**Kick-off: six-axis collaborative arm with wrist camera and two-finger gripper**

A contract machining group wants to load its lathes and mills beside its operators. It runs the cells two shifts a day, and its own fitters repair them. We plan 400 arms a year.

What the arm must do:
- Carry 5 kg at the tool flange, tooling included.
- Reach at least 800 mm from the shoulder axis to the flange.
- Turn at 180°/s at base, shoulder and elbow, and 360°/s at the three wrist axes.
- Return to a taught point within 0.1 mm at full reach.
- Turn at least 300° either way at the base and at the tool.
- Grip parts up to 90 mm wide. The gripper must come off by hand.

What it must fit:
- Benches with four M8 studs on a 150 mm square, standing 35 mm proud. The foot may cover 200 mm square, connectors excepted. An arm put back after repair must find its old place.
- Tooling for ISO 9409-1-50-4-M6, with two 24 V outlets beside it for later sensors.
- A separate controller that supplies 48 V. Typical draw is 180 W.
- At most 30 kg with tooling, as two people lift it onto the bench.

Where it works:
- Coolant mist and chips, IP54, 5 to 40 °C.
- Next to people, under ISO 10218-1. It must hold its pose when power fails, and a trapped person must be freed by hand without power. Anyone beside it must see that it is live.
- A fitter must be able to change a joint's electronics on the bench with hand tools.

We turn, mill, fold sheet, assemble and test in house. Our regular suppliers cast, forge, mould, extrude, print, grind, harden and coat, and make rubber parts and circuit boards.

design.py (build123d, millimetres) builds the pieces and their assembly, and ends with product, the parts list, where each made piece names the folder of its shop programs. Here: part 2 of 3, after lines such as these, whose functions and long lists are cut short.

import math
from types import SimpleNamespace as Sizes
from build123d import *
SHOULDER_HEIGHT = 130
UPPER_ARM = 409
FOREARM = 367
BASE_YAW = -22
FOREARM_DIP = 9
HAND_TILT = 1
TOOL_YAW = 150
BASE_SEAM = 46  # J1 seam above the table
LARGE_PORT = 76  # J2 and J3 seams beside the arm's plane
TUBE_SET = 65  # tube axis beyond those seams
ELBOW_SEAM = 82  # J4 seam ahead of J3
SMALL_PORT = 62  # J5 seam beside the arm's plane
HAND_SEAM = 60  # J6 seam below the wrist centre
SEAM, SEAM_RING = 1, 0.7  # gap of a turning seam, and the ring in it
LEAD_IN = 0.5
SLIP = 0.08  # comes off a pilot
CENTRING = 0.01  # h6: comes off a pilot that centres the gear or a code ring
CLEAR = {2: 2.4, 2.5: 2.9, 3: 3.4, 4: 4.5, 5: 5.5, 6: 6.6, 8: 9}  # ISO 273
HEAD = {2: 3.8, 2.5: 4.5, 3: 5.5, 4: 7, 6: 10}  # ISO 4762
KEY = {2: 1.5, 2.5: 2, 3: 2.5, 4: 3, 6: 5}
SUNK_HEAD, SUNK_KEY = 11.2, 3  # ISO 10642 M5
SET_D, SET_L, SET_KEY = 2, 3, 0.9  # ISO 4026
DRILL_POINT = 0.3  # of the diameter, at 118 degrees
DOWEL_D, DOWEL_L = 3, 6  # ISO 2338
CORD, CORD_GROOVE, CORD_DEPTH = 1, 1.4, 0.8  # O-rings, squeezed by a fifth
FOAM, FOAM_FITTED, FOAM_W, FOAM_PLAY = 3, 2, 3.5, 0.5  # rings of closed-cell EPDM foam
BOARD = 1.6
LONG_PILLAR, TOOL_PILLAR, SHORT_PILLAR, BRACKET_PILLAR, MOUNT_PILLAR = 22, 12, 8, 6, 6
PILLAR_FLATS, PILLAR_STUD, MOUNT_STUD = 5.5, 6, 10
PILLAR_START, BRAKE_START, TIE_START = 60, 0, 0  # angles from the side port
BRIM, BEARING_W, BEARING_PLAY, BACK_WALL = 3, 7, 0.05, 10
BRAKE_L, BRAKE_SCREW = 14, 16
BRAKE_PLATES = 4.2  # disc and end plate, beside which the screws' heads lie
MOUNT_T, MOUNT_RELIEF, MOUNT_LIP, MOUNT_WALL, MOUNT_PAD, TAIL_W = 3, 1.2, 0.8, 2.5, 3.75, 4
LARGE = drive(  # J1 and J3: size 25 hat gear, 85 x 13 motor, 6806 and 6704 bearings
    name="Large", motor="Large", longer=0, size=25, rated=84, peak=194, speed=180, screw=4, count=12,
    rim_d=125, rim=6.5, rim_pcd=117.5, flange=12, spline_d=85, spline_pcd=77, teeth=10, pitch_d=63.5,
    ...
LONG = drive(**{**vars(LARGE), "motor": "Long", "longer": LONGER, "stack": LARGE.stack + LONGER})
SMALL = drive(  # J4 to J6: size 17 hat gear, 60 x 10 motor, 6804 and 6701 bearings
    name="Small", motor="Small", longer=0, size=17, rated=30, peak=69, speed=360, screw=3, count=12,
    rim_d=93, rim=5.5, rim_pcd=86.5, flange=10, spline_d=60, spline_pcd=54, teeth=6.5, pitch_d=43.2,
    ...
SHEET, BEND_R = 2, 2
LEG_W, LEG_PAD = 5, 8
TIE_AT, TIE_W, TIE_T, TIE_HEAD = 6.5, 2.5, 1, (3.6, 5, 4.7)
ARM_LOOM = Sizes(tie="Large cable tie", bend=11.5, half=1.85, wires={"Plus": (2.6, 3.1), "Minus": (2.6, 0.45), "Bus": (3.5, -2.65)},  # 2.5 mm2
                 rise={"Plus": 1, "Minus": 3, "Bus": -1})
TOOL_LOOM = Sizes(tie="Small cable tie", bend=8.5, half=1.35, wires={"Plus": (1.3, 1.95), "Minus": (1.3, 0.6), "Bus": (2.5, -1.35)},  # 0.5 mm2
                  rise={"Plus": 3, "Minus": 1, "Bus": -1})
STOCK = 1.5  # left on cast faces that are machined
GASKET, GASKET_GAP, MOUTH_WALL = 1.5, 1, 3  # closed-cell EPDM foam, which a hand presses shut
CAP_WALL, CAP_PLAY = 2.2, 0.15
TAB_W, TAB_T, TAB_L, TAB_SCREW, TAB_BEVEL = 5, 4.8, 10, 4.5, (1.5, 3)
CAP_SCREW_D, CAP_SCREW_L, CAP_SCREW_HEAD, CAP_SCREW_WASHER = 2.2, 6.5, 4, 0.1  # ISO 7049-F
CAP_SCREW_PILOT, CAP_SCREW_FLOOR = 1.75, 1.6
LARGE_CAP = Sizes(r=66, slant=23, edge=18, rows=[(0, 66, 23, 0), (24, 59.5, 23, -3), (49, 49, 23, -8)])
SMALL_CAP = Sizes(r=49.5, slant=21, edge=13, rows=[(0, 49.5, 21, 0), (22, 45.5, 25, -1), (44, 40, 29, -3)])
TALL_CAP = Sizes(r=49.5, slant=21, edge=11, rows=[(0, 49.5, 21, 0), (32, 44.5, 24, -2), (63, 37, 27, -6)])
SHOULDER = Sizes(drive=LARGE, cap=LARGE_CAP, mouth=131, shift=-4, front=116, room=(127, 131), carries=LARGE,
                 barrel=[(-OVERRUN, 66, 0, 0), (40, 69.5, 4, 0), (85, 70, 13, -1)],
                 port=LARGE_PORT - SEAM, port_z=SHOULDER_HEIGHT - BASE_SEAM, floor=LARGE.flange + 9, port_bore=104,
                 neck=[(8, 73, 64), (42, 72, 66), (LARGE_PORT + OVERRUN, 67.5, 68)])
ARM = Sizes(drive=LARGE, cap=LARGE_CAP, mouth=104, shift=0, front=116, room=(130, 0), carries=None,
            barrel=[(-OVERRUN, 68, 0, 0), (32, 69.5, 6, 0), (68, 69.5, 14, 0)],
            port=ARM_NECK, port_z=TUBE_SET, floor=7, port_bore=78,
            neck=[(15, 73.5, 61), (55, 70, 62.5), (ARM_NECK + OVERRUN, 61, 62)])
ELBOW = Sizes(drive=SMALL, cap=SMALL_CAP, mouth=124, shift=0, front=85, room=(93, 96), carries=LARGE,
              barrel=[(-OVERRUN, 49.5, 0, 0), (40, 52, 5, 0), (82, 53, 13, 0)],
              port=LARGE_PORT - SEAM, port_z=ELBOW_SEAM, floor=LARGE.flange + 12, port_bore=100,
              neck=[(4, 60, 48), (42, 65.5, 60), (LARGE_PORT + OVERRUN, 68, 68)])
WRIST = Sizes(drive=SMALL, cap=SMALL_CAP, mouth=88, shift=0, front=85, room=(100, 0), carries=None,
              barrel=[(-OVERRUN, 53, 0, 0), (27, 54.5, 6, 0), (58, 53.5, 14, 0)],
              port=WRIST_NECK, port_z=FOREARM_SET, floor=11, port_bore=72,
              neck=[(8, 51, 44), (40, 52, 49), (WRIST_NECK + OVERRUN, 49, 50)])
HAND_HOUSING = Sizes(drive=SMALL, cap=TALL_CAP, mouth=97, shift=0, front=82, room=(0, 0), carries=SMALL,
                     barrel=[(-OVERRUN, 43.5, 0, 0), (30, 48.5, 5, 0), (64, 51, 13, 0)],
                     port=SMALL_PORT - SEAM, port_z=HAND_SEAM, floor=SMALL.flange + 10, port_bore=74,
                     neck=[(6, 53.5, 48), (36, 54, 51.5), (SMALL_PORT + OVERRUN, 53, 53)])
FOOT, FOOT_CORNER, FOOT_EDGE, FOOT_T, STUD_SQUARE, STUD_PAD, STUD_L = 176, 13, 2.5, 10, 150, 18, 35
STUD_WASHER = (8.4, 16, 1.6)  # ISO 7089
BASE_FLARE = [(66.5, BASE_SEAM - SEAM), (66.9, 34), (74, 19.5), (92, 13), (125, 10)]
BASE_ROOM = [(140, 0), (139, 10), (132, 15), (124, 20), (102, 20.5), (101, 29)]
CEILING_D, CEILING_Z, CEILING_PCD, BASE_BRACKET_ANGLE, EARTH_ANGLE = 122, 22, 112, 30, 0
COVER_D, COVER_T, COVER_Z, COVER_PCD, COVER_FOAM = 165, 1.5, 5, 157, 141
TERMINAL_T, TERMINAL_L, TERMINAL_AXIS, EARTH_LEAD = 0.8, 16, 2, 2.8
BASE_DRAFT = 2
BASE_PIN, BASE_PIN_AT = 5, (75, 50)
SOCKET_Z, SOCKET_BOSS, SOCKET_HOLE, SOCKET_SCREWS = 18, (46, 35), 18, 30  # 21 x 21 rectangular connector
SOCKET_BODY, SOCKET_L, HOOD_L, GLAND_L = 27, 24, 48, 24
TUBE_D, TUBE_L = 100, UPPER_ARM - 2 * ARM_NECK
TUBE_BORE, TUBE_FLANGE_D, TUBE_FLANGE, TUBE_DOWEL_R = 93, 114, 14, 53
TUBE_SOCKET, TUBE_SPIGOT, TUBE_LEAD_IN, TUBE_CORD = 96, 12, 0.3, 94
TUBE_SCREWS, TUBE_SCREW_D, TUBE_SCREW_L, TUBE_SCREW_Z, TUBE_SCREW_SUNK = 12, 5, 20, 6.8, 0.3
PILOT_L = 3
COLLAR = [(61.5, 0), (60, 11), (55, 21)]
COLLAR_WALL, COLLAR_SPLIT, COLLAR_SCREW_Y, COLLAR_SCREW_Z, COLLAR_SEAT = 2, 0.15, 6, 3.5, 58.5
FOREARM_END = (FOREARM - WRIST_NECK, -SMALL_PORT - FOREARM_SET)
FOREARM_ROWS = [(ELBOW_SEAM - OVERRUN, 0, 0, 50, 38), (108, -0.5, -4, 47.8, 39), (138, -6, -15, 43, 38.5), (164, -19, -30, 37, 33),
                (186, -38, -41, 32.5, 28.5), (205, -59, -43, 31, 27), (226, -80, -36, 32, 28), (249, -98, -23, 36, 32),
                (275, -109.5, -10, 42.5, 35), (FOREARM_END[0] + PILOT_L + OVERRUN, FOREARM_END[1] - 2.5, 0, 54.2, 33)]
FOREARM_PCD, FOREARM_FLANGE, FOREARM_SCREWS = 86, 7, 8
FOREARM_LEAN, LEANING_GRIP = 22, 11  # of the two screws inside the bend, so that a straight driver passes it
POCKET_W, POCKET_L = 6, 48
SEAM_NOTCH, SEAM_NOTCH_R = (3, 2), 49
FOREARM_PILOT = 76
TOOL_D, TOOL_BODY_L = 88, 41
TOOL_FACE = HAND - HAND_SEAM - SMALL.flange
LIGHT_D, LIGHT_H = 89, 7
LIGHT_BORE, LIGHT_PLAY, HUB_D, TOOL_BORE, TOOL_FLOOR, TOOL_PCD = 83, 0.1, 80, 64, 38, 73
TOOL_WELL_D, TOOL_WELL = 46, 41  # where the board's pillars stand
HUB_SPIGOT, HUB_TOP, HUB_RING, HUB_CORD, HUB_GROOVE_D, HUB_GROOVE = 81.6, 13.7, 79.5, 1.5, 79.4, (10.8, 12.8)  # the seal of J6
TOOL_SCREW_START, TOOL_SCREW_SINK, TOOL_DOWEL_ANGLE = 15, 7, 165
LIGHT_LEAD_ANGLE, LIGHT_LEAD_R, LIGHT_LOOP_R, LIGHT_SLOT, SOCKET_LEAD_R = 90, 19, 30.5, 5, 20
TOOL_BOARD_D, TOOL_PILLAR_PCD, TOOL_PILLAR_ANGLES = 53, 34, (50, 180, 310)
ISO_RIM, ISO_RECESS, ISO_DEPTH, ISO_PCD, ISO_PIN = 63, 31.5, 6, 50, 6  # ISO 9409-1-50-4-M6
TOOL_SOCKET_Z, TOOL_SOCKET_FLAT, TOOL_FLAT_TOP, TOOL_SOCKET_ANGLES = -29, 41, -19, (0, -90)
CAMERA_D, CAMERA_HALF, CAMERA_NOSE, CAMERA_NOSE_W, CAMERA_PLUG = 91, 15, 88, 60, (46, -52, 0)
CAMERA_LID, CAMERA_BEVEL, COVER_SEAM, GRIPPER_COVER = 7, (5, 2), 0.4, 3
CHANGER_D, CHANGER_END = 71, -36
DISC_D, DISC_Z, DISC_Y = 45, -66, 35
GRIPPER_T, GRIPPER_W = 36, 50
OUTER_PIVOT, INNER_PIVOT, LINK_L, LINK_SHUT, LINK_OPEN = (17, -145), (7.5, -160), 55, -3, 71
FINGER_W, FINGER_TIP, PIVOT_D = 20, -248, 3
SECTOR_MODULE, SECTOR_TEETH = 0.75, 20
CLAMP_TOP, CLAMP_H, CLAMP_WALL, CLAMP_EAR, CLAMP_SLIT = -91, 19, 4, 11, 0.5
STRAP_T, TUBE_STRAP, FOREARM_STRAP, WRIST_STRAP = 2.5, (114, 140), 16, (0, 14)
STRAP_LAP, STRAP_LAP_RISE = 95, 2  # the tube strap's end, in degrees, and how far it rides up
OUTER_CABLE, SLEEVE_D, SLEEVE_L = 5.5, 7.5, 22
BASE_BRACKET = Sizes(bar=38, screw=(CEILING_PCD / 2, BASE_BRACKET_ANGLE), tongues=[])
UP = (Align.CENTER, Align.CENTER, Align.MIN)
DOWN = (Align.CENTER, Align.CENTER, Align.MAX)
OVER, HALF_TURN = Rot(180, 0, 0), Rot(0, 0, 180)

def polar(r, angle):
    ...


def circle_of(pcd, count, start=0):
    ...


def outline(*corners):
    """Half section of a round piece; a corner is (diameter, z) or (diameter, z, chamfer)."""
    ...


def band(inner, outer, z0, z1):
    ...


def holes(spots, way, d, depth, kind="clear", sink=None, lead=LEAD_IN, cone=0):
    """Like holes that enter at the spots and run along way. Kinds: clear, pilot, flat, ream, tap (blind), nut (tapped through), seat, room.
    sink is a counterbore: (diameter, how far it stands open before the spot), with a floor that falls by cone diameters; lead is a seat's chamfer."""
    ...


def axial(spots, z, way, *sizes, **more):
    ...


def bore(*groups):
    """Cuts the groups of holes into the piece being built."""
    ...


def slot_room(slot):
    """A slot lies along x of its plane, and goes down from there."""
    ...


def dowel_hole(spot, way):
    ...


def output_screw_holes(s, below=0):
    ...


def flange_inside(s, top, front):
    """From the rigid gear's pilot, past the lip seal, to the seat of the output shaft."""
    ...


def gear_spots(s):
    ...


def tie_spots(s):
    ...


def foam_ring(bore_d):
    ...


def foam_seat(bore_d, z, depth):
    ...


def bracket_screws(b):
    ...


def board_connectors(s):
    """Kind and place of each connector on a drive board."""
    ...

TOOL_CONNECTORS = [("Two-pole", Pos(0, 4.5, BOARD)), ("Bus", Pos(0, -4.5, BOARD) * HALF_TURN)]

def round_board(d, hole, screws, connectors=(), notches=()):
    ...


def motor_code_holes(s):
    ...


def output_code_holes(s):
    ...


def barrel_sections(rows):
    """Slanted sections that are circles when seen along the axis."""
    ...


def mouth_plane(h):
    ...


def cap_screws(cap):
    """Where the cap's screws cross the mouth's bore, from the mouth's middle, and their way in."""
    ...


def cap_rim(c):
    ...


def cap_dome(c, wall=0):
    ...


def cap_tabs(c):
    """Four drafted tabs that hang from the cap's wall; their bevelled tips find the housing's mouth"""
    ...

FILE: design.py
def cap_holes(c):
    return [holes([spot], way, CAP_SCREW_PILOT, TAB_T + 1, "pilot") for spot, way in cap_screws(c)]


def cap_moulding(c):
    with BuildPart() as shell:
        add(cap_dome(c))
        split(bisect_by=cap_rim(c))
        add(cap_dome(c, CAP_WALL), mode=Mode.SUBTRACT)
        with BuildPart():
            add(cap_dome(c, CAP_WALL / 2))
            extrude(barrel_sections([(1, c.r - 2, c.slant, 0)])[0], TAB_L + 5, dir=(0, 0, -1))
            add(cap_tabs(c), mode=Mode.INTERSECT)
    return shell.part


def cap(c):
    with BuildPart() as cover:
        add(cap_moulding(c))
        bore(*cap_holes(c))
    return cover.part


def make_large_cap():
    return cap(LARGE_CAP)


def make_small_cap():
    return cap(SMALL_CAP)


def make_tall_cap():
    return cap(TALL_CAP)


def gasket_axes(c):
    """Half axes of the gasket's outer and inner edge."""
    return [(r / math.cos(math.radians(c.slant)), r) for r in (c.r + 0.1, c.r - MOUTH_WALL)]


def cap_gasket(c):
    outer, inner = gasket_axes(c)
    with BuildPart() as gasket:
        with BuildSketch():
            Ellipse(*outer)
            Ellipse(*inner, mode=Mode.SUBTRACT)
        extrude(amount=GASKET)
    return gasket.part


def make_large_cap_gasket():
    return cap_gasket(LARGE_CAP)


def make_small_cap_gasket():
    return cap_gasket(SMALL_CAP)


# ================================================================ base
def base_skin(stock=0):
    """The foot as one solid, with stock on its sole, its top and the socket's boss."""
    top, neck, hollow, skirt, corner = BASE_FLARE
    lean = math.tan(math.radians(BASE_DRAFT))
    with BuildPart() as foot:
        with BuildSketch(Plane.XZ):
            with BuildLine():
                Polyline(skirt, corner, (corner[0], -stock), (0, -stock), (0, top[1] + stock), (top[0] - stock * lean, top[1] + stock), neck)
                ThreePointArc(neck, hollow, skirt)
            make_face()
        revolve(axis=Axis.Z)
        with BuildSketch(Plane.XY.offset(-stock)):
            RectangleRounded(FOOT + 2 * stock * lean, FOOT + 2 * stock * lean, FOOT_CORNER)
        extrude(amount=BASE_SEAM + 10, taper=BASE_DRAFT, mode=Mode.INTERSECT)
        fillet([edge for edge in foot.edges() if edge.bounding_box().min.Z > FOOT_T / 2 and max(abs((edge @ 0.5).X), abs((edge @ 0.5).Y)) > FOOT / 2 - FOOT_CORNER / 2
                and abs((edge % 0.5).Z) < 0.1], FOOT_EDGE)
        with BuildPart() as boss:
            for z in (-stock, SOCKET_BOSS[1]):
                with BuildSketch(Plane((0, FOOT / 2 - 14, z))):
                    Rectangle(SOCKET_BOSS[0] - 2 * z * lean, 34 - 2 * z * lean)
            loft(ruled=True)
            fillet(boss.faces().sort_by(Axis.Z)[-1].edges().sort_by(Axis.X)[::3], 4)
    return foot.part


def base_room(stock=0):
    top, floor = BASE_SEAM - SEAM + stock, BASE_SEAM - LARGE.flange + STOCK
    with BuildPart() as room:
        revolve(outline((0, -stock), (BASE_ROOM[0][0] + stock / 4, -stock), *BASE_ROOM[1:], (BASE_ROOM[-2][0], floor), (LARGE.rim_d - 4, floor),
                        (LARGE.rim_d - 2 * STOCK, top), (0, top)), Axis.Z)
    return room.part


def stud_spots():
    return [(x * STUD_SQUARE / 2, y * STUD_SQUARE / 2) for x, y in ((1, 1), (-1, 1), (-1, -1), (1, -1))]


def base_top_holes():
    s, floor = LARGE, BASE_SEAM - LARGE.flange
    return [axial([(0, 0)], BASE_SEAM - SEAM, -1, s.rim_d, s.flange - SEAM, "seat"), axial(circle_of(s.rim_pcd, s.count, s.start), floor, -1, s.screw, s.rim_thread, "tap"),
            dowel_hole((*polar(s.rim_pcd / 2, 90), floor), (0, 0, -1)), axial(stud_spots(), FOOT_T, -1, CLEAR[8], FOOT_T, sink=(STUD_PAD, 4))]


def cover_spots():
    return circle_of(COVER_PCD, 6)


def base_sole_holes():
    """Dowel holes for the table, the cover's recess, and the ceiling that takes the cable bracket and the earth lead"""
    x, y = BASE_PIN_AT
    ceiling = [polar(CEILING_PCD / 2, angle) for angle in (90 - BASE_BRACKET_ANGLE, 90 + BASE_BRACKET_ANGLE, EARTH_ANGLE)]
    return [axial([(0, 0)], 0, 1, COVER_D + 1, COVER_Z, "seat"), foam_seat(COVER_FOAM, COVER_Z, FOAM_FITTED), axial([(0, 0)], CEILING_Z - 3, 1, CEILING_D, 3, "room"),
            axial(cover_spots(), COVER_Z, 1, 3, 6, "tap"), axial(ceiling, CEILING_Z, 1, 3, 6, "tap"), axial([(x, y), (-x, y)], 0, 1, BASE_PIN, 6, "ream")]


def base_socket_holes():
    return [holes([(0, FOOT / 2, SOCKET_Z)], (0, -1, 0), SOCKET_HOLE, 40, "flat"),
            holes([(x * SOCKET_SCREWS / 2, FOOT / 2, SOCKET_Z) for x in (-1, 1)], (0, -1, 0), 3, 7, "tap")]


def make_base():
    with BuildPart() as base:
        add(base_skin())
        add(base_room(), mode=Mode.SUBTRACT)
        split(bisect_by=Plane.XZ.offset(-FOOT / 2))
        bore(*base_top_holes(), *base_sole_holes(), *base_socket_holes())
    return base.part


def make_base_cover():
    """Shuts the foot from below"""
    with BuildPart() as cover:
        with BuildSketch():
            Circle(COVER_D / 2)
            with Locations(*cover_spots()):
                Circle(CLEAR[3] / 2, mode=Mode.SUBTRACT)
        extrude(amount=COVER_T)
    return cover.part


def make_base_gasket():
    return foam_ring(COVER_FOAM)


def make_earth_terminal():
    """Crimp ring terminal M3 with its sleeve"""
    with BuildPart() as terminal:
        with BuildSketch():
            Circle(3.3)
            Rectangle(8, 3.4, align=(Align.MIN, Align.CENTER))
            Circle(1.6, mode=Mode.SUBTRACT)
        extrude(amount=TERMINAL_T)
        with BuildSketch(Plane.YZ.offset(TERMINAL_L)):
            with Locations((0, TERMINAL_AXIS)):
                Circle(2.45)
                Circle(EARTH_LEAD / 2 + 0.1, mode=Mode.SUBTRACT)
        extrude(amount=-10.5)
    return terminal.part


def make_base_socket():
    """Bulkhead housing with its flat gasket, insert and locking lever, as one piece"""
    with BuildPart() as socket:
        with BuildSketch():
            RectangleRounded(SOCKET_SCREWS + 10, SOCKET_BODY + 1, 5)
        extrude(amount=4)
        with BuildSketch():
            RectangleRounded(SOCKET_BODY - 4, SOCKET_BODY - 2, 3)
        extrude(amount=SOCKET_L)
        with BuildSketch(Plane.XY.offset(SOCKET_L)):
            RectangleRounded(21, 21, 2)
        extrude(amount=10)
        with Locations(*[(0, y * (SOCKET_BODY / 2 + 1), SOCKET_L) for y in (-1, 1)]):
            Box(12, 2, 24)
        with Locations((0, 0, SOCKET_L - 9)):
            Cylinder(3, SOCKET_BODY + 6, rotation=(90, 0, 0))
        bore(axial([(x * SOCKET_SCREWS / 2, 0) for x in (-1, 1)], 0, 1, CLEAR[3], 4))
    return socket.part


def make_base_plug():
    with BuildPart() as hood:
        with BuildSketch():
            RectangleRounded(SOCKET_BODY, SOCKET_BODY, 4)
        extrude(amount=HOOD_L / 2)
        revolve(outline((0, 0), (SOCKET_BODY - 1, 0), (SOCKET_BODY - 1, HOOD_L), (20, HOOD_L), (20, HOOD_L + GLAND_L, 3), (0, HOOD_L + GLAND_L)), Axis.Z)
        with BuildSketch(Plane.XY.offset(HOOD_L), Plane.XY.offset(HOOD_L + 11)):
            RegularPolygon(12, 6, major_radius=False)
        extrude(amount=7)
        with BuildSketch():
            RectangleRounded(21.1, 21.1, 2)
        extrude(amount=10.5, mode=Mode.SUBTRACT)
    return hood.part


# ================================================================ upper arm and forearm
def tube_circle(d):
    return circle_of(d, TUBE_SCREWS, 180 / TUBE_SCREWS)


def tube_screw_holes(z):
    """Countersunk screws run straight in from the side, under the collar"""
    return [holes([(x, y, z)], (-x, -y, 0), CLEAR[TUBE_SCREW_D], (TUBE_FLANGE_D - TUBE_SOCKET) / 2 + 0.5, sink=(SUNK_HEAD + 2 * TUBE_SCREW_SUNK, 1), cone=0.5)
            for x, y in tube_circle(TUBE_FLANGE_D)]


def tube_dowel_hole(z, way):
    return dowel_hole((-TUBE_DOWEL_R, 0, z), (0, 0, way))


def tube_collar_holes(side):
    return holes([(side * TUBE_FLANGE_D / 2, y * COLLAR_SCREW_Y, z) for z in (COLLAR_SCREW_Z, TUBE_L - COLLAR_SCREW_Z) for y in (-1, 1)], (-side, 0, 0), 2.5, 6, "tap")


def make_arm_tube():
    """Each end is a socket for a housing's spigot, with an O-ring on its floor."""
    floor = TUBE_SPIGOT + CORD_DEPTH
    end = [(TUBE_BORE, floor), (TUBE_SOCKET, floor), (TUBE_SOCKET, 0, 1), (TUBE_FLANGE_D, 0, 0.3), (TUBE_FLANGE_D, TUBE_FLANGE), (TUBE_D, TUBE_FLANGE)]
    with BuildPart() as tube:
        revolve(outline(*end, *[(c[0], TUBE_L - c[1], *c[2:]) for c in reversed(end)]), Axis.Z)
        bore(*tube_screw_holes(TUBE_SCREW_Z), *tube_screw_holes(TUBE_L - TUBE_SCREW_Z))
        bore(tube_dowel_hole(0, 1), tube_dowel_hole(TUBE_L, -1), tube_collar_holes(1), tube_collar_holes(-1))
    return tube.part


def collar_section():
    foot, belly, top = COLLAR
    seat, hole = TUBE_FLANGE_D / 2, TUBE_D / 2 + 0.3
    with BuildSketch(Plane.XZ) as section:
        with BuildLine():
            ThreePointArc(foot, (60.9, 5.5), belly)
            TangentArc(belly, top, tangent=(-0.18, 1))
            Polyline(top, (hole, top[1]), (hole + 0.1, top[1] - COLLAR_WALL), (top[0] - 0.7, top[1] - COLLAR_WALL))
            ThreePointArc((top[0] - 0.7, top[1] - COLLAR_WALL), (56, 16.8), (seat + 0.05, TUBE_FLANGE + 0.3))
            Polyline((seat + 0.05, TUBE_FLANGE + 0.3), (seat + 0.2, 0), foot)
        make_face()
    return section.sketch


def collar_split():
    """The drafted face on which two halves meet."""
    return Plane((0, COLLAR_SPLIT, 0), z_dir=(0, *polar(1, -0.6)))


def collar_holes():
    return [holes([(side * COLLAR_SEAT, COLLAR_SCREW_Y, COLLAR_SCREW_Z)], (-side, 0, 0), CLEAR[2.5], 2, sink=(HEAD[2.5] + 0.3, 4)) for side in (1, -1)]


def make_collar_half():
    with BuildPart() as collar:
        revolve(collar_section(), Axis.Z, 180)
        split(bisect_by=collar_split())
        bore(*collar_holes())
    return collar.part


def forearm_plane(row):
    return Plane((row[0], row[1], 0), x_dir=(*polar(1, row[2] + 90), 0), z_dir=(*polar(1, row[2]), 0))


def forearm_skin():
    with BuildPart() as skin:
        loft([Face(Wire.make_circle(row[3], forearm_plane(row))) for row in FOREARM_ROWS])
    return skin.part


def forearm_room():
    with BuildPart() as room:
        loft([Face(Wire.make_circle(row[4], forearm_plane(row))) for row in FOREARM_ROWS])
    return room.part


def forearm_elbow_holes():
    s, floor = SMALL, ELBOW_SEAM + SMALL.flange
    return [holes([(ELBOW_SEAM + SEAM, 0, 0)], (1, 0, 0), s.rim_d, s.flange - SEAM, "seat"),
            holes([(floor, y, z) for y, z in circle_of(s.rim_pcd, s.count, s.start)], (1, 0, 0), s.screw, s.rim_thread, "tap"), dowel_hole((floor, 0, s.rim_pcd / 2), (1, 0, 0))]


def forearm_circle():
    """The wrist's evenly spaced screws as (outward, up): the straight ones, and the two inside the bend with the way they lean."""
    spots = sorted(circle_of(FOREARM_PCD, FOREARM_SCREWS, 180 / FOREARM_SCREWS))
    return spots[2:], [(u, v, *polar(1, math.copysign(FOREARM_LEAN, v))) for u, v in spots[:2]]


def forearm_screw_spots(back=0):
    x, y = FOREARM_END
    return [(x - back, y - u, v) for u, v in forearm_circle()[0]]


def forearm_leaning_holes():
    x, y = FOREARM_END
    return [holes([(x - along * LEANING_GRIP, y - u, v + across * LEANING_GRIP)], (along, 0, -across), CLEAR[3], LEANING_GRIP + 1, sink=(POCKET_W, POCKET_L))
            for u, v, along, across in forearm_circle()[1]]


def forearm_pockets():
    return holes(forearm_screw_spots(FOREARM_FLANGE), (-1, 0, 0), POCKET_W, POCKET_L, "flat")


def forearm_slots():
    """The four pockets that lie deep under the skin are open upward or downward."""
    return [Plane(seat - (POCKET_L / 2, 0, 0), x_dir=(1, 0, 0), z_dir=(0, 0, seat.Z)) for seat in forearm_pockets().spots if abs(seat.Z) > FOREARM_PCD / 4]


def forearm_wrist_holes():
    x, y = FOREARM_END
    return [holes(forearm_screw_spots(), (-1, 0, 0), CLEAR[3], FOREARM_FLANGE), dowel_hole((x, y + FOREARM_PCD / 2, 0), (-1, 0, 0)),
            holes([(x, y - SEAM_NOTCH_R, 0)], (-1, 0, 0), *SEAM_NOTCH, "flat")]


def make_forearm():
    x, y = FOREARM_END
    with BuildPart() as forearm:
        add(forearm_skin())
        split(bisect_by=Plane.YZ.offset(ELBOW_SEAM + SEAM))
        split(bisect_by=Plane.YZ.offset(x), keep=Keep.BOTTOM)
        with BuildSketch(Plane.YZ.offset(x)):
            with Locations((y, 0)):
                Circle((FOREARM_PILOT - SLIP) / 2)
        extrude(amount=PILOT_L)
        chamfer(forearm.edges().sort_by(Axis.X)[-1], LEAD_IN)
        add(forearm_room(), mode=Mode.SUBTRACT)
        bore(*forearm_elbow_holes(), *forearm_wrist_holes(), forearm_pockets(), *forearm_leaning_holes())
        with BuildSketch(*forearm_slots()):
            Rectangle(POCKET_L, POCKET_W - 0.4)
        extrude(amount=2 * POCKET_W, mode=Mode.SUBTRACT)
    return forearm.part


# ================================================================ tool end
def tool_screw_spots():
    return circle_of(TOOL_PCD, 6, TOOL_SCREW_START)


def tool_pillar_spots():
    return [polar(TOOL_PILLAR_PCD / 2, angle) for angle in TOOL_PILLAR_ANGLES]


def tool_hub_holes():
    return [output_screw_holes(SMALL, PILOT_L), axial(tool_screw_spots(), 0, 1, 3, 7, "tap"),
            dowel_hole((*polar(TOOL_PCD / 2, TOOL_DOWEL_ANGLE), 0), (0, 0, 1))]


def light_lead_slot():
    """Open toward the tool body, so that the light's lead is laid in with its plug on"""
    plane = Plane((*polar((LIGHT_LOOP_R + HUB_D / 2) / 2, LIGHT_LEAD_ANGLE), -PILOT_L), x_dir=(*polar(1, LIGHT_LEAD_ANGLE), 0), z_dir=(0, 0, -1))
    return Sizes(plane=plane, long=HUB_D / 2 - LIGHT_LOOP_R + LIGHT_SLOT, wide=LIGHT_SLOT, depth=PILOT_L + LIGHT_H / 2 + 1)


def make_tool_hub():
    """The output flange of J6, and the upper half of the tool end. A greased O-ring on its spigot runs in the hand's bore."""
    s, rim, pilot, step = SMALL, SMALL.flange - 0.5, LIGHT_BORE - 2 * LIGHT_PLAY, LIGHT_H - 1.4
    with BuildPart() as hub:
        revolve(outline((TOOL_BORE - SLIP, -PILOT_L, LEAD_IN), (TOOL_BORE - SLIP, 0), (HUB_D, 0, LEAD_IN), (HUB_D, step), (pilot, step, 0.3), (pilot, LIGHT_H),
                        (TOOL_D, LIGHT_H), (TOOL_D, rim, 0.3), (HUB_SPIGOT, rim), (HUB_SPIGOT, HUB_TOP, 0.3), *flange_inside(s, HUB_TOP, -PILOT_L)), Axis.Z)
        revolve(band(HUB_GROOVE_D, TOOL_D, *HUB_GROOVE), Axis.Z, mode=Mode.SUBTRACT)
        bore(*tool_hub_holes())
        add(slot_room(light_lead_slot()), mode=Mode.SUBTRACT)
    return hub.part


def make_light_ring():
    """It floats between two O-rings, so that the screws clamp metal only."""
    rebate, low, high = LIGHT_BORE + CORD + CORD_GROOVE, LIGHT_PLAY, LIGHT_H - LIGHT_PLAY
    with BuildPart() as ring:
        revolve(outline((rebate, low), (LIGHT_D, low, LEAD_IN), (LIGHT_D, high, LEAD_IN), (rebate, high), (rebate, LIGHT_H - CORD_DEPTH),
                        (LIGHT_BORE, LIGHT_H - CORD_DEPTH), (LIGHT_BORE, CORD_DEPTH), (rebate, CORD_DEPTH)), Axis.Z)
    return ring.part


def make_light_strip():
    with BuildPart() as strip:
        revolve(band(HUB_D, HUB_D + 0.6, 1.5, LIGHT_H - 1.5), Axis.Z)
        with Locations((0, 0, LIGHT_H / 2)):
            with PolarLocations(HUB_D / 2 + 0.6, 24):
                Box(0.9, 2, 2)
    return strip.part


def tool_face_holes():
    return [axial(circle_of(ISO_PCD, 4, 45), -TOOL_FACE, 1, 6, 9, "tap"), axial([(ISO_PCD / 2, 0)], -TOOL_FACE, 1, ISO_PIN, 7, "ream"),
            axial(tool_screw_spots(), -TOOL_BODY_L, 1, HEAD[3] + 0.5, TOOL_SCREW_SINK, "flat")]


def tool_inside_holes():
    return [dowel_hole((*polar(TOOL_PCD / 2, TOOL_DOWEL_ANGLE), 0), (0, 0, -1)), axial(tool_screw_spots(), 0, -1, CLEAR[3], TOOL_BODY_L - TOOL_SCREW_SINK),
            axial(tool_pillar_spots(), -TOOL_WELL, -1, 3, 7, "tap")]


def tool_socket_planes():
    return [Plane((*polar(TOOL_SOCKET_FLAT, angle), TOOL_SOCKET_Z), x_dir=(0, 0, 1), z_dir=(*polar(1, angle), 0)) for angle in TOOL_SOCKET_ANGLES]


def tool_socket_holes():
    return [holes([flat.origin], -flat.z_dir, 10, TOOL_SOCKET_FLAT - TOOL_BORE / 2 + 0.5, "nut") for flat in tool_socket_planes()]


def make_tool_body():
    with BuildPart() as body:
        revolve(outline((0, ISO_DEPTH - TOOL_FACE), (ISO_RECESS, ISO_DEPTH - TOOL_FACE), (ISO_RECESS, -TOOL_FACE, LEAD_IN), (ISO_RIM - 0.02, -TOOL_FACE, LEAD_IN), (ISO_RIM - 0.02, -TOOL_BODY_L),
                        (TOOL_D, -TOOL_BODY_L, 1.5), (TOOL_D, 0), (TOOL_BORE, 0, LEAD_IN), (TOOL_BORE, -TOOL_FLOOR),
                        (TOOL_WELL_D, -TOOL_FLOOR), (TOOL_WELL_D, -TOOL_WELL), (0, -TOOL_WELL)), Axis.Z)
        with BuildSketch(*tool_socket_planes()):
            with Locations((TOOL_FLAT_TOP - TOOL_SOCKET_Z, 0)):
                Rectangle(TOOL_BODY_L, TOOL_D, align=(Align.MAX, Align.CENTER))
        extrude(amount=5, mode=Mode.SUBTRACT)
        bore(*tool_face_holes(), *tool_inside_holes(), *tool_socket_holes())
    return body.part


def make_tool_board():
    return round_board(TOOL_BOARD_D, 0, tool_pillar_spots(), TOOL_CONNECTORS)


def make_tool_socket():
    """M8 panel socket, IEC 61076-2-104, with its insert and sealing ring as one piece"""
    with BuildPart() as socket:
        revolve(outline((0, -12), (10, -12, LEAD_IN), (10, 0), (13, 0), (13, 2, LEAD_IN), (10, 2), (10, 12, LEAD_IN), (8, 12), (8, 5), (5.4, 5), (5.4, 11), (0, 11)), Axis.Z)
    return socket.part


# ================================================================ camera, changer and gripper
def cover_seam(plan):
    """The fine groove round a housing where its cover meets it."""
    with BuildSketch() as seam:
        offset(plan, 1)
        offset(plan, -COVER_SEAM, mode=Mode.SUBTRACT)
    return seam.sketch


def make_camera():
    r, half, nose = CAMERA_D / 2, CAMERA_HALF, CAMERA_NOSE
    with BuildPart() as camera:
        with BuildSketch() as plan:
            with BuildLine():
                ThreePointArc(polar(r, 80), (-r, 0), polar(r, -80))
                Polyline(polar(r, -80), (nose, -CAMERA_NOSE_W / 2), (nose, CAMERA_NOSE_W / 2), polar(r, 80))
            make_face()
            fillet(plan.vertices().group_by(Axis.X)[-1], 14)
        extrude(amount=half + 5, both=True)
        split(bisect_by=Plane.XY.offset(half), keep=Keep.BOTTOM)
        lid = camera.faces().sort_by(Axis.Z)[-1]
        chamfer(lid.edges(), CAMERA_BEVEL[1], CAMERA_BEVEL[0], reference=lid)
        extrude(Plane.XY.offset(half - CAMERA_LID) * cover_seam(plan.sketch_local), -COVER_SEAM, mode=Mode.SUBTRACT)
        with BuildSketch(Plane.XZ):
            Polygon((-r - 1, -half), (52, -half), (68, -half - 4), (nose + 1, 5), (nose + 1, half + 1), (-r - 1, half + 1), align=None)
        extrude(amount=r + 1, both=True, mode=Mode.INTERSECT)
        with Locations((CAMERA_PLUG[0], CAMERA_PLUG[1] + 14, 0)):
            Cylinder(6, 12, rotation=(90, 0, 0))
        bore(axial([(0, 0)], half, -1, ISO_RIM + 0.02, half, "seat"), axial(circle_of(ISO_PCD, 4, 45), 0, -1, CLEAR[6], half), axial([(ISO_PCD / 2, 0)], 0, -1, ISO_PIN, 7),
             holes([(60.3, 0, -half - 3)], (1, 0, 4), 12, 2.5), holes([(CAMERA_PLUG[0], CAMERA_PLUG[1] + 8, 0)], (0, 1, 0), 8, 7))
    return camera.part


def make_camera_plug():
    with BuildPart() as plug:
        Cylinder(6.5, 16, rotation=(90, 0, 0))
        fillet(plug.edges().sort_by(Axis.Y)[0], 3)
        with Locations((0, 11, 0)):
            Cylinder(4, 6, rotation=(90, 0, 0))
        revolve(outline((0, 0), (11, 0), (10, 16), (8, 26), (0, 26)), Axis.Z)
    return plug.part


def make_changer():
    """The robot's side of the quick changer, with its release button and cable outlet."""
    top, middle = -CAMERA_HALF, CHANGER_END + 9
    with BuildPart() as changer:
        revolve(outline((0, top), (ISO_RIM, top), (ISO_RIM, top - 3), (CHANGER_D, top - 3, 1), (CHANGER_D, CHANGER_END, LEAD_IN), (36, CHANGER_END), (36, middle), (0, middle)), Axis.Z)
        with Locations((0, 0, middle)):
            Cylinder(CHANGER_D / 2 + 1.2, 13, arc_size=70, rotation=(0, 0, -125), align=(Align.MIN, Align.MIN, Align.CENTER))
        with Locations((-CHANGER_D / 2 - 2, 0, middle)):
            Cone(4, 6, 12, rotation=(0, 90, 0))
        with Locations((CHANGER_D / 2, 0, middle)):
            Cylinder(3, 5, rotation=(0, 90, 0))
        bore(axial([(0, 0)], CHANGER_END, 1, 36, 9), axial(circle_of(ISO_PCD, 4, 45), top - 8, 1, CLEAR[6], 8, sink=(HEAD[6] + 1, 14)),
             *[holes([(*polar(CHANGER_D / 2 + 2, a), middle)], (*polar(-1, a), 0), 4, 1.8) for a in (-100, -80)],
             holes([(*polar(CHANGER_D / 2, -135), middle - 2)], (*polar(-1, -135), 0), 3, 2))
    return changer.part


def make_gripper_bracket():
    """The tool's side of the changer, with the two round cheeks between which the gripper is set."""
    with BuildPart() as bracket:
        revolve(outline((0, CHANGER_END + 8), (36, CHANGER_END + 8, 1), (36, CHANGER_END), (CHANGER_D, CHANGER_END, LEAD_IN), (CHANGER_D, CHANGER_END - 9, 1), (0, CHANGER_END - 9)), Axis.Z)
        for side in (1, -1):
            with BuildSketch(Plane.XZ.offset(-side * GRIPPER_W / 2)):
                with Locations((0, DISC_Z)):
                    Circle(DISC_D / 2)
            extrude(amount=-side * (DISC_Y - GRIPPER_W / 2))
            with Locations((0, side * (GRIPPER_W / 2 + 2.5), CHANGER_END - 8)):
                Box(GRIPPER_T, 5, 20, align=DOWN)
            bore(holes([(x, side * DISC_Y, DISC_Z) for x in (-15, 15)], (0, -side, 0), 7, 2))
            with Locations(*[Plane((x, side * (DISC_Y - 2), DISC_Z), z_dir=(0, side, 0)) for x in (-15, 15)]):
                Cylinder(2.7, 1.6, align=UP)
                Cylinder(1.3, 1.6, align=UP, mode=Mode.SUBTRACT)
    return bracket.part


def make_gripper_body():
    half, knuckle = GRIPPER_W / 2, OUTER_PIVOT[1]
    side = [(half, DISC_Z + 16), (half, knuckle + 26), (half + 7, knuckle + 8), (half + 5, knuckle - 8), (13, INNER_PIVOT[1] - 8)]
    with BuildPart() as body:
        with BuildSketch(Plane.YZ) as face:
            Polygon(*[(-y, z) for y, z in side], *reversed(side), align=None)
            fillet(face.vertices(), 12)
        extrude(amount=GRIPPER_T / 2, both=True)
        chamfer(body.faces().filter_by(Axis.X).edges(), 2)
        for way in (1, -1):
            extrude(Plane.YZ.offset(way * (GRIPPER_T / 2 - GRIPPER_COVER)) * cover_seam(face.sketch_local), COVER_SEAM / 2, both=True, mode=Mode.SUBTRACT)
        with Locations((0, 0, knuckle + 5)):
            Box(FINGER_W + 0.4, 80, 40, align=DOWN, mode=Mode.SUBTRACT)
        with Locations(*[(0, way * y, z) for y, z in (OUTER_PIVOT, INNER_PIVOT) for way in (1, -1)]):
            Cylinder(PIVOT_D / 2, FINGER_W + 2, rotation=(0, 90, 0))
        for way in (1, -1):  # screws of the covers
            bore(holes([(way * GRIPPER_T / 2, y, z) for y in (-8, 8) for z in (knuckle + 14, INNER_PIVOT[1] + 2)], (-way, 0, 0), 3, 1))
    return body.part


def link_end(pivot):
    down, out = polar(LINK_L, LINK_SHUT)
    return pivot[0] + out, pivot[1] - down


def link_bar(pivot, width, side=1):
    ends = [(side * y, z) for y, z in (pivot, link_end(pivot))]
    with BuildSketch(Plane.YZ) as bar:
        SlotCenterPoint((Vector(ends[0]) + Vector(ends[1])) / 2, ends[0], width)
        with Locations(*ends):
            Circle(PIVOT_D / 2 + 0.03, mode=Mode.SUBTRACT)
    return bar.sketch


def make_outer_link():
    with BuildPart() as link:
        extrude(link_bar(OUTER_PIVOT, 7), FINGER_W / 2, both=True)
        with Locations((0, OUTER_PIVOT[0], OUTER_PIVOT[1] - 4)):
            Box(FINGER_W - 5, 30, LINK_L + 5, align=DOWN, mode=Mode.SUBTRACT)
    return link.part


def make_link_guard():
    with BuildPart() as guard:
        extrude(link_bar(OUTER_PIVOT, 6.5), FINGER_W / 2 - 2.5, both=True)
        with Locations((0, OUTER_PIVOT[0], OUTER_PIVOT[1] - 4)):
            Box(FINGER_W, 30, LINK_L - 9, align=DOWN, mode=Mode.INTERSECT)
    return guard.part


def inner_link(side):
    """A finger's inner link, with the toothed sector that ties it to the other finger."""
    y, z = INNER_PIVOT
    step, m = 360 / SECTOR_TEETH, SECTOR_MODULE
    flank = [(y - 1.25 * m, 0.28), (y - 0.5 * m, 0.28), (y, 0.235), (y + 0.5 * m, 0.17), (y + m, 0.09)]
    tooth = [(r, -part) for r, part in flank] + flank[::-1]
    teeth = [polar(r, 180 + (k + part + (side < 0) / 2) * step) for k in range(-5, 2) for r, part in tooth]
    with BuildPart() as link:
        extrude(link_bar(INNER_PIVOT, 8, side), FINGER_W / 2, both=True)
        with BuildSketch(Plane.YZ):
            Polygon(*[(side * (y + u), z + v) for u, v in [(0, 0), *teeth]][::side], align=None)
            with Locations((side * y, z)):
                Circle(3, mode=Mode.SUBTRACT)
        extrude(amount=FINGER_W / 2, both=True)
        with Locations((0, side * y, link_end(INNER_PIVOT)[1] + 17)):
            Box(10.4, 30, 30, align=DOWN, mode=Mode.SUBTRACT)
    return link.part


def make_driven_link():
    return inner_link(1)


def make_following_link():
    return inner_link(-1)


def make_finger():
    outer, inner = link_end(OUTER_PIVOT), link_end(INNER_PIVOT)
    with BuildPart() as finger:
        with BuildSketch(Plane.YZ):
            SlotCenterPoint((Vector(outer) + Vector(inner)) / 2, outer, 7)
        extrude(amount=5, both=True)
        with BuildSketch(Plane.XZ.offset(-5)):
            with Locations((0, (inner[1] + FINGER_TIP + 10) / 2)):
                SlotOverall(inner[1] - FINGER_TIP + 2, 10, rotation=90)
        extrude(amount=-4.5)
        with Locations((0, *outer)):
            Cylinder(3.5, FINGER_W - 5.4, rotation=(0, 90, 0))
        with Locations((0, *outer), (0, *inner)):
            Cylinder(PIVOT_D / 2, FINGER_W + 1, rotation=(0, 90, 0))
        bore(holes([(0, 9.5, FINGER_TIP + z) for z in (10, 22)], (0, -1, 0), 3, 2))
    return finger.part


def make_finger_pad():
    with BuildPart() as pad:
        with BuildSketch(Plane.XZ.offset(-0.3)) as face:
            with Locations((0, FINGER_TIP)):
                Rectangle(FINGER_W, 30, align=(Align.CENTER, Align.MIN))
            fillet(face.vertices().group_by(Axis.Y)[0], 9)
        extrude(amount=-8.7)
        add(make_finger(), mode=Mode.SUBTRACT)
        bore(holes([(0, 9.5, FINGER_TIP + z) for z in (10, 22)], (0, -1, 0), 4, 3))
    return pad.part

def clamp_screw_y():
    return GRIPPER_W / 2 + CLAMP_WALL + CLAMP_EAR / 2


def make_clamp_half():
    """Half of the band round the gripper's waist."""
    with BuildPart() as clamp:
        with BuildSketch():
            RectangleRounded(GRIPPER_T + 2 * CLAMP_WALL, GRIPPER_W + 2 * CLAMP_WALL, 3)
            Rectangle(2 * (CLAMP_SLIT + CLAMP_WALL + 1), GRIPPER_W + 2 * (CLAMP_WALL + CLAMP_EAR))
            Rectangle(GRIPPER_T, GRIPPER_W, mode=Mode.SUBTRACT)
        extrude(amount=-CLAMP_H)
        split(bisect_by=Plane.YZ.offset(CLAMP_SLIT))
        bore(holes([(0, side * clamp_screw_y(), -CLAMP_H / 2) for side in (1, -1)], (1, 0, 0), CLEAR[3], 10))
    return clamp.part


def keeper(d, angle, z, climb):
    """Middle and direction of a cable loop on a strap round diameter d; climb 0 runs round the limb, 90 along it."""
    flat, along = polar(1, climb)
    return Plane((*polar(d / 2 + STRAP_T + OUTER_CABLE / 2 + 0.8, angle), z), z_dir=(*polar(flat, angle + 90), along))


TUBE_KEEPERS = [keeper(TUBE_D, 180, z, 0) for z in (TUBE_STRAP[0] + 6, TUBE_STRAP[1] - 6)]
WAIST = FOREARM_ROWS[5]
WAIST_D, WRIST_STRAP_D = 2 * WAIST[3] + 0.6, 108
FOREARM_KEEPERS = [keeper(WAIST_D, 150, 0, -35), keeper(WAIST_D, -35, 0, 35)]
WRIST_KEEPERS = [keeper(WRIST_STRAP_D, 200, WRIST_STRAP[1] - 4, 0), keeper(WRIST_STRAP_D, 215, WRIST_STRAP[0] + 3, 0)]


def strap(d, z0, z1, keepers):
    with BuildPart() as webbing:
        revolve(band(d, d + 2 * STRAP_T, z0, z1), Axis.Z)
        with Locations(*keepers):
            Cylinder(OUTER_CABLE / 2 + 1.8, 8)
            Cylinder(OUTER_CABLE / 2 + 0.5, 8, mode=Mode.SUBTRACT)
    return webbing.part


def make_tube_strap():
    with BuildPart() as webbing:
        add(strap(TUBE_D, *TUBE_STRAP, TUBE_KEEPERS))
        revolve(band(TUBE_D + STRAP_T, TUBE_D + 4 * STRAP_T, *[z + STRAP_LAP_RISE for z in TUBE_STRAP]), Axis.Z, STRAP_LAP)
    return webbing.part


def make_cable_sleeve():
    with BuildPart() as sleeve:
        revolve(band(OUTER_CABLE + 0.1, SLEEVE_D, -SLEEVE_L / 2, SLEEVE_L / 2), Axis.Z)
    return sleeve.part


def make_forearm_strap():
    return strap(WAIST_D, -FOREARM_STRAP / 2, FOREARM_STRAP / 2, FOREARM_KEEPERS)


def make_wrist_strap():
    """It is bunched where it passes between the forearm and the hand"""
    with BuildPart() as webbing:
        add(strap(WRIST_STRAP_D, *WRIST_STRAP, WRIST_KEEPERS))
        split(bisect_by=Plane((WRIST_STRAP_D / 2 + STRAP_T, 0, 1.5), z_dir=(1, 0, 3)), keep=Keep.BOTTOM)
    return webbing.part


# ================================================================ standard parts
def make_screw(d, length):
    with BuildPart() as screw:
        revolve(outline((0, -length), (d, -length, d / 8), (d, 0), (HEAD[d], 0), (HEAD[d], d, d / 10), (0, d)), Axis.Z)
        with BuildSketch(Plane.XY.offset(d)):
            RegularPolygon(KEY[d] / 2, 6, major_radius=False)
        extrude(amount=-0.55 * d, mode=Mode.SUBTRACT)
    return screw.part


def make_sunk_screw(d, length):
    with BuildPart() as screw:
        revolve(outline((0, -length), (d, -length, d / 10), (d, (d - SUNK_HEAD) / 2), (SUNK_HEAD, 0), (0, 0)), Axis.Z)
        with BuildSketch():
            RegularPolygon(SUNK_KEY / 2, 6, major_radius=False)
        extrude(amount=-0.4 * d, mode=Mode.SUBTRACT)
    return screw.part


def make_set_screw():
    with BuildPart() as screw:
        revolve(outline((0, -SET_L), (SET_D, -SET_L, SET_D / 8), (SET_D, 0), (0, 0)), Axis.Z)
        with BuildSketch():
            RegularPolygon(SET_KEY / 2, 6, major_radius=False)
        extrude(amount=-0.4 * SET_L, mode=Mode.SUBTRACT)
    return screw.part


def make_cap_screw():
    """With the captive nylon washer that seals its hole, drawn pressed into its coned seat."""
    tip, top, washer, seat = CAP_SCREW_WASHER - CAP_SCREW_L, CAP_SCREW_WASHER + 1.6, CAP_SCREW_HEAD + 0.3, CAP_SCREW_HEAD + 0.6
    with BuildPart() as screw:
        revolve(outline((0, tip), (CAP_SCREW_D, tip, 0.3), *[(d, (d - seat) * DRILL_POINT) for d in (CAP_SCREW_D, washer)], (washer, CAP_SCREW_WASHER),
                        (CAP_SCREW_HEAD, CAP_SCREW_WASHER), (CAP_SCREW_HEAD, top, 0.6), (0, top)), Axis.Z)
        with Locations((0, 0, top)):
            Box(2.2, 0.6, 2, mode=Mode.SUBTRACT)
            Box(0.6, 2.2, 2, mode=Mode.SUBTRACT)
    return screw.part


def make_pin(d, length):
    with BuildPart() as pin:
        revolve(outline((0, 0), (d, 0, d / 10), (d, length, d / 10), (0, length)), Axis.Z)
    return pin.part


def make_nut(d, flats, height):
    with BuildPart() as nut:
        with BuildSketch():
            RegularPolygon(flats / 2, 6, major_radius=False)
            Circle(d / 2, mode=Mode.SUBTRACT)
        extrude(amount=height)
    return nut.part


def make_lock_nut():
    with BuildPart() as nut:
        add(make_nut(3, 5.5, 2.4))
        revolve(outline((3, 2.4), (5.2, 2.4), (5.2, 4, 0.4), (3, 4)), Axis.Z)
    return nut.part


def make_stud():
    with BuildPart() as stud:
        revolve(outline((0, 0), (8, 0, 0.6), (8, -STUD_L), (0, -STUD_L)), Axis.Z)
    return stud.part


def make_washer(bore_d, d, thickness):
    with BuildPart() as washer:
        revolve(band(bore_d, d, 0, thickness), Axis.Z)
    return washer.part


def pillar_depth(length):
    return min(PILLAR_STUD, length - 1)


def make_pillar(length, stud=PILLAR_STUD):
    with BuildPart() as pillar:
        with BuildSketch():
            RegularPolygon(PILLAR_FLATS / 2, 6, major_radius=False)
        extrude(amount=length)
        Cylinder(1.5, stud, align=DOWN)
        bore(axial([(0, 0)], length, -1, 3, pillar_depth(length)))
    return pillar.part


def make_o_ring(bore_d, cord=CORD):
    with BuildPart() as ring:
        Torus((bore_d + cord) / 2, cord / 2)
    return ring.part


# ================================================================ frames of the links
def frame(origin, z, x):
    return Location(Plane(origin, x_dir=x, z_dir=z))


def spot(at, *point):
    return (at * Pos(*point)).position


def way(at, *direction):
    return (spot(at, *direction) - at.position).normalized()


ON_BASE = Rot(0, 0, BASE_YAW)
ON_TUBE = frame((0, -LARGE_PORT - TUBE_SET, SHOULDER_HEIGHT), (0, 0, 1), (0, -1, 0))
ON_FOREARM = Pos(0, 0, SHOULDER_HEIGHT + UPPER_ARM) * Rot(0, FOREARM_DIP, 0)
ON_HAND = ON_FOREARM * Pos(FOREARM, 0, 0) * Rot(0, -FOREARM_DIP - HAND_TILT, 0)
ON_TOOL = ON_HAND * Pos(0, 0, -HAND_SEAM - SMALL.flange) * Rot(0, 0, TOOL_YAW)
ON_FLANGE = ON_TOOL * Pos(0, 0, -TOOL_FACE)
ON_SOCKET = ON_BASE * frame((0, FOOT / 2, SOCKET_Z), (0, 1, 0), (1, 0, 0))
ON_EARTH = ON_BASE * frame((*polar(CEILING_PCD / 2, EARTH_ANGLE), CEILING_Z), (0, 0, -1), (*polar(-1, EARTH_ANGLE), 0))
ON_TOOL_BOARD = ON_TOOL * Pos(0, 0, SHORT_PILLAR - TOOL_WELL)
ON_TOOL_BRACKET = ON_TOOL_BOARD * Pos(0, 0, BOARD + TOOL_PILLAR)
ON_SLEEVES = [Location(Plane(at, z_dir=along)) for at, along in (((410, 66, 473), (4, -2, 1)), ((451, 14, 469), (1, -5, -1)))]
ON_WAIST = ON_FOREARM * Location(forearm_plane(WAIST))


def axis(name, h, title, cap_name, at, carrier, driven, posed, limit):
    """carrier: the link that holds the drive; driven: the link on its output."""
    return Sizes(name=name, housing=h, title=title, cap=cap_name, drive=h.drive, at=at, cartridge=at * Pos(0, 0, -h.drive.flange),
                 carrier=carrier, driven=driven, rotor=name + " rotor", range=[-limit - posed, limit - posed], rear=way(at, 0, 0, 1))


# The ranges are the controller's, but for J3's: it stops the elbow at 150 degrees of fold, and beyond 120 it holds J4 at zero.
# It also keeps J2 to J6 from bringing the arm against itself or the table,
# and the outer cables of camera and gripper allow less than the arm's own
J1, J2, J3, J4, J5, J6 = AXES = [
    axis("J1", SHOULDER, "Shoulder housing", "Large cap", frame((0, 0, BASE_SEAM), (0, 0, 1), (0, -1, 0)), "shoulder", "base", 90 - BASE_YAW, 360),
    axis("J2", ARM, "Arm housing", "Large cap", frame((0, -LARGE_PORT, SHOULDER_HEIGHT), (0, -1, 0), (0, 0, 1)), "upper arm", "shoulder", 0, 360),
    axis("J3", ARM, "Arm housing", "Large cap", frame((0, -LARGE_PORT, SHOULDER_HEIGHT + UPPER_ARM), (0, -1, 0), (0, 0, -1)), "upper arm", "elbow", 90 + FOREARM_DIP, 160),
    axis("J4", ELBOW, "Elbow housing", "Small cap", ON_FOREARM * frame((ELBOW_SEAM, 0, 0), (-1, 0, 0), (0, -1, 0)), "elbow", "forearm", 0, 360),
    axis("J5", WRIST, "Wrist housing", "Small cap", ON_FOREARM * frame((FOREARM, -SMALL_PORT, 0), (0, -1, 0), (-1, 0, 0)), "forearm", "hand", 90 - FOREARM_DIP - HAND_TILT, 360),
    axis("J6", HAND_HOUSING, "Hand housing", "Tall cap", ON_HAND * frame((0, 0, -HAND_SEAM), (0, 0, 1), (0, -1, 0)), "hand", "tool", -TOOL_YAW, 360)]
LINKS = ["base", "shoulder", "upper arm", "elbow", "forearm", "hand", "tool"]


def port_floor(j):
    h = j.housing
    return j.at * frame((h.port + SEAM - h.carries.flange, 0, h.port_z), (1, 0, 0), (0, 0, -1))


J1.output = ON_BASE * Pos(0, 0, BASE_SEAM - LARGE.flange)
J2.output, J3.output, J5.output = port_floor(J1), port_floor(J4), port_floor(J6)
J4.output = ON_FOREARM * frame((ELBOW_SEAM + SMALL.flange, 0, 0), (-1, 0, 0), (0, -1, 0))
J6.output = ON_TOOL
J2.drive = LONG

# ================================================================ places, joins and order of assembly
PLACES, BODIES, JOINS = {}, {link: [] for link in LINKS}, []


def place(piece, body, *places):
    """Sets copies of a piece on a body, and gives their names."""
    known = PLACES.setdefault(piece, [])
    names = [f"{piece}-{len(known) + k + 1}" for k in range(len(places))]
    known.extend(places)
    BODIES.setdefault(body, []).extend(names)
    return names


def joined(names, to, how):
    JOINS.extend([name, to[0], how] for name in names)
    return names


def put(names, side=None, travel=200):
    return {"put": names, "from": list(side), "travel": travel} if side else {"put": names}


def group(name, steps, side, travel=250):
    return [{"group": name, "steps": steps}, put(["@" + name], side, travel)]


def screws(d, length, body, at, spots, z, turn=Rot(), travel=170):
    return put(place(f"Screw M{d}x{length}", body, *[at * Pos(x, y, z) * turn for x, y in spots]), way(at * turn, 0, 0, 1), travel)


def dowel(body, at, point, host, side):
    return put(joined(place("Dowel", body, at * Pos(*point) * Pos(0, 0, -DOWEL_L / 2)), host, "press"), side, 20)


def pillars(length, body, at, spots, z):
    return put(place(f"Pillar {length}", body, *[at * Pos(x, y, z) for x, y in spots]), way(at, 0, 0, 1))


def set_screws(body, at, groups):
    return [put(place("Set screw", body, at * Location(Plane(g.spots[0] + g.way * CENTRING / 2, z_dir=-g.way))), way(at, *-g.way), 60) for g in groups]


def cartridge(j):
    """The steps that build one drive on the bench. The rotor goes in on a guide sleeve; each press bears on the shaft's other end."""
    s, at, out, rear, front = j.drive, j.cartridge, j.output, j.rear, -j.rear

    def fixed(piece, z=0, size=s.name):
        return place(f"{size} {piece}", j.carrier, at * Pos(0, 0, z))

    def spinning(piece, z=0, size=s.name):
        return place(f"{size} {piece}", j.rotor, at * Pos(0, 0, z))

    def driven(piece, z=0, size=s.name):
        return place(f"{size} {piece}", j.driven, out * Pos(0, 0, z))

    casing = fixed("motor casing", size=s.motor)
    plate = joined(fixed("bearing plate"), casing, "press")
    shaft, tube = spinning("rotor shaft", size=s.motor), driven("output shaft", size=s.motor)
    flange = j.flange = place("Tool hub", j.driven, out) if j is J6 else driven("output flange")
    j.stator, j.magnets = joined(fixed("stator", size=s.motor), casing, "glue"), joined(spinning("rotor", size=s.motor), shaft, "glue")
    j.hat, j.gear, j.cam = fixed("flexspline"), driven("rigid gear"), joined(spinning("wave generator"), shaft, "press")
    floating, locating = [put(joined(spinning("rotor bearing inner", z), shaft, "press") + fixed("rotor bearing outer", z), side)
                          for z, side in ((s.z_case - BEARING_W, front), (s.z_back - BEARING_W, rear))]
    board, mount, spots = fixed("drive board", s.z_board), fixed("board mount", s.longer), circle_of(s.pillar_pcd, 3, PILLAR_START)
    tail = joined(fixed("tail bearing outer", s.z_tail), mount, "glue") + driven("tail bearing inner", s.z_tail)
    on_board = at * Pos(0, 0, s.z_board)
    sockets = [put(joined(place(kind + " connector", j.carrier, on_board * where), board, "solder"), way(on_board * where, 0, 0, 1), 20) for kind, where in board_connectors(s)]
    return [
        put(casing), put(j.stator + fixed("winding", size=s.motor), front), put(joined(fixed("lead grommet", s.longer), casing, "press"), rear),
        dowel(j.carrier, at, (*polar(s.gear_pcd / 2, s.dowel_angle), s.z_seat), casing, rear),
        *group(j.name + " rotor set", [put(shaft), put(j.magnets, rear), floating], front), locating,
        put(fixed("brake body", s.longer) + joined(spinning("brake disc", s.longer), shaft, "press"), rear),
        screws(3, BRAKE_SCREW, j.carrier, at, circle_of(s.brake_pcd, 3, BRAKE_START), s.z_back + BRAKE_L - BRAKE_PLATES),
        *group(j.name + " plate", [put(plate), put(joined(fixed("plate seal", s.z_seal), plate, "press"), front), put(fixed("wave spring", s.z_spring), rear)], front),
        put(place(f"Gear O-ring {s.brim_cord}", j.carrier, at * Pos(0, 0, s.z_plate - CORD_DEPTH / 2)), front),
        put(j.hat + j.cam + fixed("output bearing outer") + driven("output bearing inner") + j.gear, front),
        screws(3, s.tie_screw, j.carrier, at, tie_spots(s), s.z_ring + 1, OVER),
        put(place(f"Gear O-ring {s.front_cord}", j.driven, out * Pos(0, 0, s.flange + CORD_DEPTH / 2)), front),
        *group(j.name + " output", [put(flange), put(joined(tube, flange, "press"), front), put(joined(driven("lip seal", s.flange - s.seal), flange, "press"), rear)], front),
        screws(s.screw, s.output_screw, j.driven, out, circle_of(s.spline_pcd, s.count, s.start), s.screw + 0.4, OVER),
        put(spinning("motor code ring", s.longer), rear), *set_screws(j.rotor, at, motor_code_holes(s)),
        put(driven("output code ring", s.longer), rear), *set_screws(j.driven, out, output_code_holes(s)),
        pillars(LONG_PILLAR, j.carrier, at, spots, s.z_back), put(fixed("reader board", s.z_reader), rear),
        *group(j.name + " mount", [put(mount), put(tail, rear)], rear),
        put(place("Mount pillar", j.carrier, *[at * Pos(x, y, s.z_mount + MOUNT_T) for x, y in spots]), rear),
        *group(j.name + " board", [put(board), *sockets], rear),
        screws(3, 6, j.carrier, at, spots[1:2], s.z_board + BOARD), pillars(BRACKET_PILLAR, j.carrier, at, bracket_screws(s.bracket), s.z_board + BOARD)]


def tie(loom, body, at, bracket):
    return {"put": joined(place(loom.tie, body, at), bracket, "tie"), "in_place": "tied"}


def flat_tie_x(b):
    return b.bar - LEG_W / 2 - TIE_AT


def bracket_steps(piece, b, body, at, looms):
    """looms: what is tied to each tongue."""
    bracket = place(piece, body, at)
    ties = [frame((face, 0, TIE_AT), (0, 0, looks), (looks, 0, 0)) for face, looks in b.tongues] or [frame((flat_tie_x(b), 0, SHEET), (-1, 0, 0), (0, 0, 1))]
    return [put(bracket, way(at, 0, 0, 1), 70), screws(3, 6, body, at, bracket_screws(b), SHEET, travel=70),
            *[tie(loom, body, at * where, bracket) for loom, where in zip(looms, ties)]]


def tie_off(j):
    """Through the cap's opening, once the wires are threaded singly and their slack is laid in."""
    s = j.drive
    return [put(place(s.name + " cable bush", j.driven, j.output * Pos(0, 0, s.longer)), j.rear, 70),
            *bracket_steps(s.name + " cable bracket", s.bracket, j.carrier, j.cartridge * Pos(0, 0, s.z_bracket), (TOOL_LOOM if j is J6 else ARM_LOOM, ARM_LOOM))]


def rim_screws(j):
    s = j.drive
    return screws(s.screw, s.rim_screw, j.driven, j.output, circle_of(s.rim_pcd, s.count, s.start), s.rim)


def drive_on_port(j):
    """The cartridge goes into the link that it drives, and is screwed there by its flange's rim."""
    steps = cartridge(j) + [dowel(j.driven, j.output, (0, j.drive.rim_pcd / 2, 0), j.flange, -j.rear)]
    return [*group(j.name + " drive", steps, j.rear), rim_screws(j)]


def bare_housing(j):
    steps = [put(place(j.title, j.carrier, j.at))]
    if j is not J6:
        foam = j.at * Pos(0, 0, SEAM_RING - SEAM + (FOAM_FITTED - FOAM) / 2)
        steps += [put(place(j.drive.name + " seam foam", j.carrier, foam), -j.rear, 30), put(place(j.drive.name + " seam ring", j.carrier, j.at), -j.rear, 30)]
    return steps


def ledge_screws(j):
    s = j.drive
    return screws(s.screw, s.ledge_screw, j.carrier, j.cartridge, gear_spots(s), s.z_seat + s.ledge)


def close_cap(j):
    """The gasket's adhesive face keeps it on the cap."""
    h = j.housing
    mouth = j.at * Pos(h.shift, 0, h.mouth)
    cover = place(j.cap, j.carrier, mouth)
    gasket = place(j.drive.name + " cap gasket", j.carrier, j.at * Location(mouth_plane(h).offset(GASKET_GAP - GASKET)))
    return [*tie_off(j), *group(j.name + " cap", [put(cover), put(joined(gasket, cover, "glue"), -j.rear, 70)], j.rear, 70),
            *[put(place("Cap screw", j.carrier, mouth * Location(Plane(p - d * CAP_SCREW_FLOOR, z_dir=-d))), way(mouth, *-d), 12) for p, d in cap_screws(h.cap)]]


def base_steps():
    """The foot is wired and shut on the bench, with its three wires standing up through the neck."""
    up, back, under = Vector(0, 0, 1), way(ON_SOCKET, 0, 0, 1), CEILING_Z - SHEET
    studs, along = [ON_BASE * Pos(x, y) for x, y in stud_spots()], ON_BASE * Rot(0, 0, 90)
    socket, bracket = place("Base socket", "base", ON_SOCKET), place("Base cable bracket", "base", along * Pos(0, 0, under))
    foot = [put(place("Base", "base", ON_BASE)), put(socket, back), screws(3, 10, "base", ON_SOCKET, [(x * SOCKET_SCREWS / 2, 0) for x in (-1, 1)], 4),
            put(place("Earth terminal", "base", ON_EARTH), -up, 40), screws(3, 6, "base", ON_EARTH, [(0, 0)], TERMINAL_T, travel=40),
            put(bracket, -up, 40), screws(3, 6, "base", along, bracket_screws(BASE_BRACKET), under, OVER, 40),
            tie(ARM_LOOM, "base", ON_BASE * frame((0, flat_tie_x(BASE_BRACKET), under), (0, 1, 0), (0, 0, -1)), bracket),
            put(place("Base gasket", "base", ON_BASE * Pos(0, 0, COVER_Z + (FOAM_FITTED - FOAM) / 2)), -up, 40),
            put(place("Base cover", "base", ON_BASE * Pos(0, 0, COVER_Z - COVER_T)), -up, 40), screws(3, 6, "base", ON_BASE, cover_spots(), COVER_Z - COVER_T, OVER, 40)]
    return [put(place("Table stud", "base", *[at * Pos(0, 0, STUD_L) for at in studs])), *group("foot", foot, up),
            put(place("Washer M8", "base", *[at * Pos(0, 0, FOOT_T) for at in studs]), up, 50),
            put(place("Nut M8", "base", *[at * Pos(0, 0, FOOT_T + STUD_WASHER[2]) for at in studs]), up, 50),
            put(joined(place("Base plug", "base", ON_SOCKET * Pos(0, 0, SOCKET_L)), socket, "clamp"), back)]
